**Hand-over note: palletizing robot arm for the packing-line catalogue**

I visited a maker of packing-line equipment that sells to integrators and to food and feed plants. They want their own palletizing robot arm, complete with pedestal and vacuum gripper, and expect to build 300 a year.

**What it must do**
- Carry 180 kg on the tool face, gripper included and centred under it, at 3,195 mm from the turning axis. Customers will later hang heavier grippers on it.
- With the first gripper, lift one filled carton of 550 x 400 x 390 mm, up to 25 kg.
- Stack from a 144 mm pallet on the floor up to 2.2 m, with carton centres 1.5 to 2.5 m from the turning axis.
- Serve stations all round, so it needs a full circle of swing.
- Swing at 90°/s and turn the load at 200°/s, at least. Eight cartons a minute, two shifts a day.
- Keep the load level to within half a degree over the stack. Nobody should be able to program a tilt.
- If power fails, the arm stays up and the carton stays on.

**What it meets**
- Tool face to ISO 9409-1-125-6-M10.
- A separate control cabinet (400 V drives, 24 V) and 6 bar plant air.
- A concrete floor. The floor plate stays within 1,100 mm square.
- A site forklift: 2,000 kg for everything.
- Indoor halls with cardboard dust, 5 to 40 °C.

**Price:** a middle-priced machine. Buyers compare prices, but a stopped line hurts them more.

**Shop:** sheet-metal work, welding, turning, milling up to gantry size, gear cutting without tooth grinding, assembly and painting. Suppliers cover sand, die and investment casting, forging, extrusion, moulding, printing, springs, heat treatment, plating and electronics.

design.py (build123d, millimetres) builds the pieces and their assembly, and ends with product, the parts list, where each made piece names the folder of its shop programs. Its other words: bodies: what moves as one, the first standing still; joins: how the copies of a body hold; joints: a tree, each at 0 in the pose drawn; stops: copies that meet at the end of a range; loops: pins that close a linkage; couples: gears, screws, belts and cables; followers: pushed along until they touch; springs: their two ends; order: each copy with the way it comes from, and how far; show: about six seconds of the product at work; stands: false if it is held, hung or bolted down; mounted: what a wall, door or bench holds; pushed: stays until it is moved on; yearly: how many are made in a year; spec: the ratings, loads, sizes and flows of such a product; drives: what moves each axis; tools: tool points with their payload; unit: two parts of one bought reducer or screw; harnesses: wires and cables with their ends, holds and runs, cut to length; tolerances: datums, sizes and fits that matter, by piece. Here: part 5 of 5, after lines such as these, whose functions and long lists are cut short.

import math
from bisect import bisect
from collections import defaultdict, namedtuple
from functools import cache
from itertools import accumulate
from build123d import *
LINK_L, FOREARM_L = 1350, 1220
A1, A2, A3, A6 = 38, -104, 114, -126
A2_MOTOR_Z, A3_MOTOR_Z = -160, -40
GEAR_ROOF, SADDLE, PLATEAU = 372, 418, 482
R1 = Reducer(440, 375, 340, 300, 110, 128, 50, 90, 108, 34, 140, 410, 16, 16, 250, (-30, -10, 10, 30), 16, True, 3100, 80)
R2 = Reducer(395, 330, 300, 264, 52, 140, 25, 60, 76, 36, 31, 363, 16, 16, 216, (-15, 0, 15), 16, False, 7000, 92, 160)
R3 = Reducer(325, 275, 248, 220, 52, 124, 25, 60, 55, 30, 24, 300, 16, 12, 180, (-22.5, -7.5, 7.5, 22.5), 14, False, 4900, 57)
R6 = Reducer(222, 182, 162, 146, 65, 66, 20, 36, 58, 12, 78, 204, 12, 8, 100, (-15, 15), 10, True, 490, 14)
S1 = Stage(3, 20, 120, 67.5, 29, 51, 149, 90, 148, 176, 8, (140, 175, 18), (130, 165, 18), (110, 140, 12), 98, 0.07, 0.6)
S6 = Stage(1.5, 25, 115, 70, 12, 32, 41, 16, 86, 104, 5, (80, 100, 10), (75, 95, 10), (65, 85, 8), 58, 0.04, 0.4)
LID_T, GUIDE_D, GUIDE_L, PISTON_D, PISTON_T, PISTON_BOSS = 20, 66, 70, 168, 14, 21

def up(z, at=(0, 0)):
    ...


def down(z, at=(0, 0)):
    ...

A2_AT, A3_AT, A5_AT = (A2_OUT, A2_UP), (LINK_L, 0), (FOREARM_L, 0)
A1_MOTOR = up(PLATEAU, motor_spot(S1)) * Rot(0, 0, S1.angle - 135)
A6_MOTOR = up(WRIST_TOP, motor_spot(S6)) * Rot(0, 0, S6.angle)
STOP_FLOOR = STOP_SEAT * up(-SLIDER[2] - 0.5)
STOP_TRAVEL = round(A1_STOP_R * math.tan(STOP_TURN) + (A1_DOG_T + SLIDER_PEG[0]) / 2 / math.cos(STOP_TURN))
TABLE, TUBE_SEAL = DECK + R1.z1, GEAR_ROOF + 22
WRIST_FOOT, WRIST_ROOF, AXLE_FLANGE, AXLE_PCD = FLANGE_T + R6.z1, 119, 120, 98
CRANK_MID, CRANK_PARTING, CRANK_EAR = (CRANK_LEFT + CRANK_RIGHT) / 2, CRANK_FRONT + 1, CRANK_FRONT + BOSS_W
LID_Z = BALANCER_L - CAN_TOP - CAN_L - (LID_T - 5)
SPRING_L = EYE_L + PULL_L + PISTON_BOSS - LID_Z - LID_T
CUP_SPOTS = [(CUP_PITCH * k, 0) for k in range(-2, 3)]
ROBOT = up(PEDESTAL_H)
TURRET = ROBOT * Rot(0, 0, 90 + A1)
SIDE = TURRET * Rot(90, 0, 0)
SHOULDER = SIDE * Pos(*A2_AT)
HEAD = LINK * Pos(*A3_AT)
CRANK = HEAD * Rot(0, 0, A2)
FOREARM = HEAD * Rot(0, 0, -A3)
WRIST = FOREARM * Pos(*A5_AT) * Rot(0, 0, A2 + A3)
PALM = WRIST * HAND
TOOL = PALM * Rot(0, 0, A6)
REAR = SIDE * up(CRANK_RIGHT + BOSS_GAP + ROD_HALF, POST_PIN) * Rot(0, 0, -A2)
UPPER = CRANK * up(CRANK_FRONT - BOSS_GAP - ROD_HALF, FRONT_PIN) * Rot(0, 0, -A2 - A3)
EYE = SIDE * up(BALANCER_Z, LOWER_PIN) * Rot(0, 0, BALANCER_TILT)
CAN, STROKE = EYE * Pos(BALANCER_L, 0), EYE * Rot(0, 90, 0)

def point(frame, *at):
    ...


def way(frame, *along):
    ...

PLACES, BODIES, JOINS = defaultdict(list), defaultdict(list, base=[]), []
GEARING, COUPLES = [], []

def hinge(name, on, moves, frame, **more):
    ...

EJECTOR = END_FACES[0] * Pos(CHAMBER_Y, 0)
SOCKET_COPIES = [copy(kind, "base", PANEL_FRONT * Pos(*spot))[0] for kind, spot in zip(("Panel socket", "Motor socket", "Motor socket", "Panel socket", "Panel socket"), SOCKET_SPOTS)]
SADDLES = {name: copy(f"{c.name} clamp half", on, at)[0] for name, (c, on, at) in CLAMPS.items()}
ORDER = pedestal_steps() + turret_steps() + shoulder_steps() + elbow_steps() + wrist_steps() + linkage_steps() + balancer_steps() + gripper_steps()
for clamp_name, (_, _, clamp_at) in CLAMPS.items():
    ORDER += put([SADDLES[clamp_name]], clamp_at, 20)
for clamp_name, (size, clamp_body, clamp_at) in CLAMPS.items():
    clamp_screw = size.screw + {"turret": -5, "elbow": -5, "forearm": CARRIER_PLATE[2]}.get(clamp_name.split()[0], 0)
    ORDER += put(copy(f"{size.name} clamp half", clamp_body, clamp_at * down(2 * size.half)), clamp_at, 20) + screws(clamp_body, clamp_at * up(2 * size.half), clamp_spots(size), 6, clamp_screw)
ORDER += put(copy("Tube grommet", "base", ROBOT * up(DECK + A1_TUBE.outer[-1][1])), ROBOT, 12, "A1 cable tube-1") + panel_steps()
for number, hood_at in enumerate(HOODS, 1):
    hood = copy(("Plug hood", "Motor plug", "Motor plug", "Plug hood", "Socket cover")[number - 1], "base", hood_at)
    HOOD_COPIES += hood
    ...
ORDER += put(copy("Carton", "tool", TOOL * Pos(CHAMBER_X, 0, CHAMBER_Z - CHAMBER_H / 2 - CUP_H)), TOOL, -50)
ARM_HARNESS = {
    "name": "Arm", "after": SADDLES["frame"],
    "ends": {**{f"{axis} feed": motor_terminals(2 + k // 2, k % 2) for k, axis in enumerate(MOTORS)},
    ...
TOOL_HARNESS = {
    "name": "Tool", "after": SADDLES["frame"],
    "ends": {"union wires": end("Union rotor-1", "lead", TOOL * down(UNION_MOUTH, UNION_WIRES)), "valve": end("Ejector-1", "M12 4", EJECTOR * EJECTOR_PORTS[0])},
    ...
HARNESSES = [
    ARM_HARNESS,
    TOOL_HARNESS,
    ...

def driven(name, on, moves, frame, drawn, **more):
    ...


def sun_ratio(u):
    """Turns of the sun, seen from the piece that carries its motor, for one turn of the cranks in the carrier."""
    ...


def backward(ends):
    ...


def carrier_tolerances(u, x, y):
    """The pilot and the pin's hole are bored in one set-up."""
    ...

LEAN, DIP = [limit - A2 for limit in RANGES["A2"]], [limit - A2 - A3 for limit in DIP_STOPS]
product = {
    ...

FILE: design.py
    "joints": [
        driven("A1", "base", "column", ROBOT * up(TABLE), A1),
        {"name": "A1 stop", "type": "slide", "on": "base", "moves": "stop slider", "at": point(ROBOT * STOP_FLOOR), "axis": [1, 0, 0], "range": [-STOP_TRAVEL, STOP_TRAVEL]},
        driven("A2", "column", "link arm", SHOULDER * down(90), A2, after={"A3": 125 - A3}),
        driven("A3", "link arm", "forearm", HEAD * down(90), A3, after={"A2": 78.5}),
        hinge("A5", "forearm", "wrist", WRIST, range=DIP),
        driven("A6", "wrist", "tool", PALM * up(WRIST_FOOT), A6),
        hinge("bell crank", "link arm", "bell crank", CRANK * up(CRANK_MID), range=LEAN),
        hinge("rear rod", "column", "rear rod", REAR, range=backward(LEAN)),
        hinge("upper rod", "bell crank", "upper rod", UPPER, range=backward(DIP)),
        hinge("balancer swing", "column", "pull rod", EYE, range=[-117, 44]),
        {"name": "balancer stroke", "type": "slide", "on": "pull rod", "moves": "can", "at": point(STROKE, 0, 0, LID_Z), "axis": way(STROKE), "range": [-11, 250]},
        hinge("A1 sun", "column", "A1 sun", TURRET * up(GEAR_ROOF)),
        hinge("A1 rotor", "column", "A1 rotor", TURRET * A1_MOTOR),
        hinge("A2 rotor", "column", "A2 rotor", SHOULDER * up(A2_MOTOR_Z)),
        hinge("A3 rotor", "forearm", "A3 rotor", FOREARM * up(A3_MOTOR_Z)),
        hinge("A6 sun", "wrist", "A6 sun", PALM * up(WRIST_ROOF)),
        hinge("A6 rotor", "wrist", "A6 rotor", PALM * A6_MOTOR),
        *GEARING,
    ],
    "followers": [{"joint": "A1 stop", "between": ["Stop slider-1", "Column-1"], "pushed": True}],
    "stops": [{"joint": "A1 stop", "at": side * STOP_TRAVEL, "between": ["Stop slider-1", f"Stop pad-{k}"]} for k, side in ((1, 1), (2, -1))],
    "loops": [
        {"between": ["rear rod", "bell crank"], "at": point(REAR, LINK_L, 0, 0), "axis": way(SIDE)},
        {"between": ["upper rod", "wrist"], "at": point(UPPER, FOREARM_L, 0, 0), "axis": way(SIDE)},
        {"between": ["can", "link arm"], "at": point(CAN), "axis": way(SIDE)},
    ],
    "couples": [
        *COUPLES,
        {"follows": "A1 sun", "drive": "A1 crank 1", "ratio": sun_ratio(R1), "between": ["A1 hollow sun-1", "A1 crankshaft-1"], "unit": True},
        {"follows": "A1 rotor", "drive": "A1 sun", "ratio": -S1.wheel / S1.pinion, "between": ["A1 pinion-1", "A1 wheel-1"]},
        {"follows": "A2 rotor", "drive": "A2 crank 1", "ratio": sun_ratio(R2), "between": ["A2 input gear-1", "A2 crankshaft-1"], "unit": True},
        {"follows": "A3 rotor", "drive": "A3 crank 1", "ratio": sun_ratio(R3), "between": ["A3 input gear-1", "A3 crankshaft-1"], "unit": True},
        {"follows": "A6 sun", "drive": "A6 crank 1", "ratio": sun_ratio(R6), "between": ["A6 hollow sun-1", "A6 crankshaft-1"], "unit": True},
        {"follows": "A6 rotor", "drive": "A6 sun", "ratio": -S6.wheel / S6.pinion, "between": ["A6 pinion-1", "A6 wheel-1"]},
    ],
    "springs": [{"copy": name, "from": ["can", point(STROKE, 0, 0, LID_Z + LID_T)], "to": ["pull rod", point(STROKE, 0, 0, LID_Z + LID_T + SPRING_L)]} for name in ("Outer spring-1", "Middle spring-1", "Inner spring-1")],
    # Rated: motor torque x ratio x 0.85, or the reducer's rating where this is less. Peak: 2.5 times the reducer's rating, which the motors exceed.
    # With 180 kg on the flange, gripper included, A2 holds 6,600 N m at most after the balancer's share, and A3 3,100.
    "drives": [
        {"joint": "A1", "by": ["Main motor stator-1", "Main motor rotor-1"], "rated": 3100, "peak": 7700, "speed": 105, "brake": True},
        {"joint": "A2", "by": ["Main motor stator-2", "Main motor rotor-2"], "rated": 7000, "peak": 17500, "speed": 107, "brake": True},
        {"joint": "A3", "by": ["Main motor stator-3", "Main motor rotor-3"], "rated": 4900, "peak": 12200, "speed": 114, "brake": True},
        {"joint": "A6", "by": ["Wrist motor stator-1", "Wrist motor rotor-1"], "rated": 490, "peak": 1200, "speed": 242, "brake": True},
    ],
    "tools": [{"on": "Tool flange-1", "at": point(TOOL), "payload_kg": 180}],
    "tolerances": {"Column": carrier_tolerances(R2, *A2_AT), "Forearm": carrier_tolerances(R3, 0, 0)},
    "harnesses": HARNESSES,
    "order": ORDER,
    "show": [
        {"move": {"A1": -25, "A2": 30, "A3": -4, "A6": 25}, "seconds": 1.3},
        {"move": {"A1": -25, "A2": 12, "A3": -12, "A6": 25}, "seconds": 0.7},
        {"move": {"A1": -128, "A2": 25, "A3": -12, "A6": 90}, "seconds": 1.4},
        {"move": {"A1": -128, "A2": 70, "A3": -22, "A6": 128}, "seconds": 1.2},
        {"move": {"A1": -100, "A2": 20, "A3": -12, "A6": 100}, "seconds": 1.1},
        {"move": {"A1": 0, "A2": 0, "A3": 0, "A6": 0}, "seconds": 1.3},
    ],
    "stands": False,
    "mounted": ["Pedestal foot-1"],
    "spec": {
        "grams": 1093000 + 384000 + 30000,
        "mates": [["Tool flange-1", "PCD 125"]],
        "flows": [{"of": "air", "bar": 0.8, "in": point(PLACES["Suction cup"][len(CUP_SPOTS) - 1], 0, 0, -4), "out": point(EJECTOR, 0, 0, 5), "bore": 5}],
    },
}
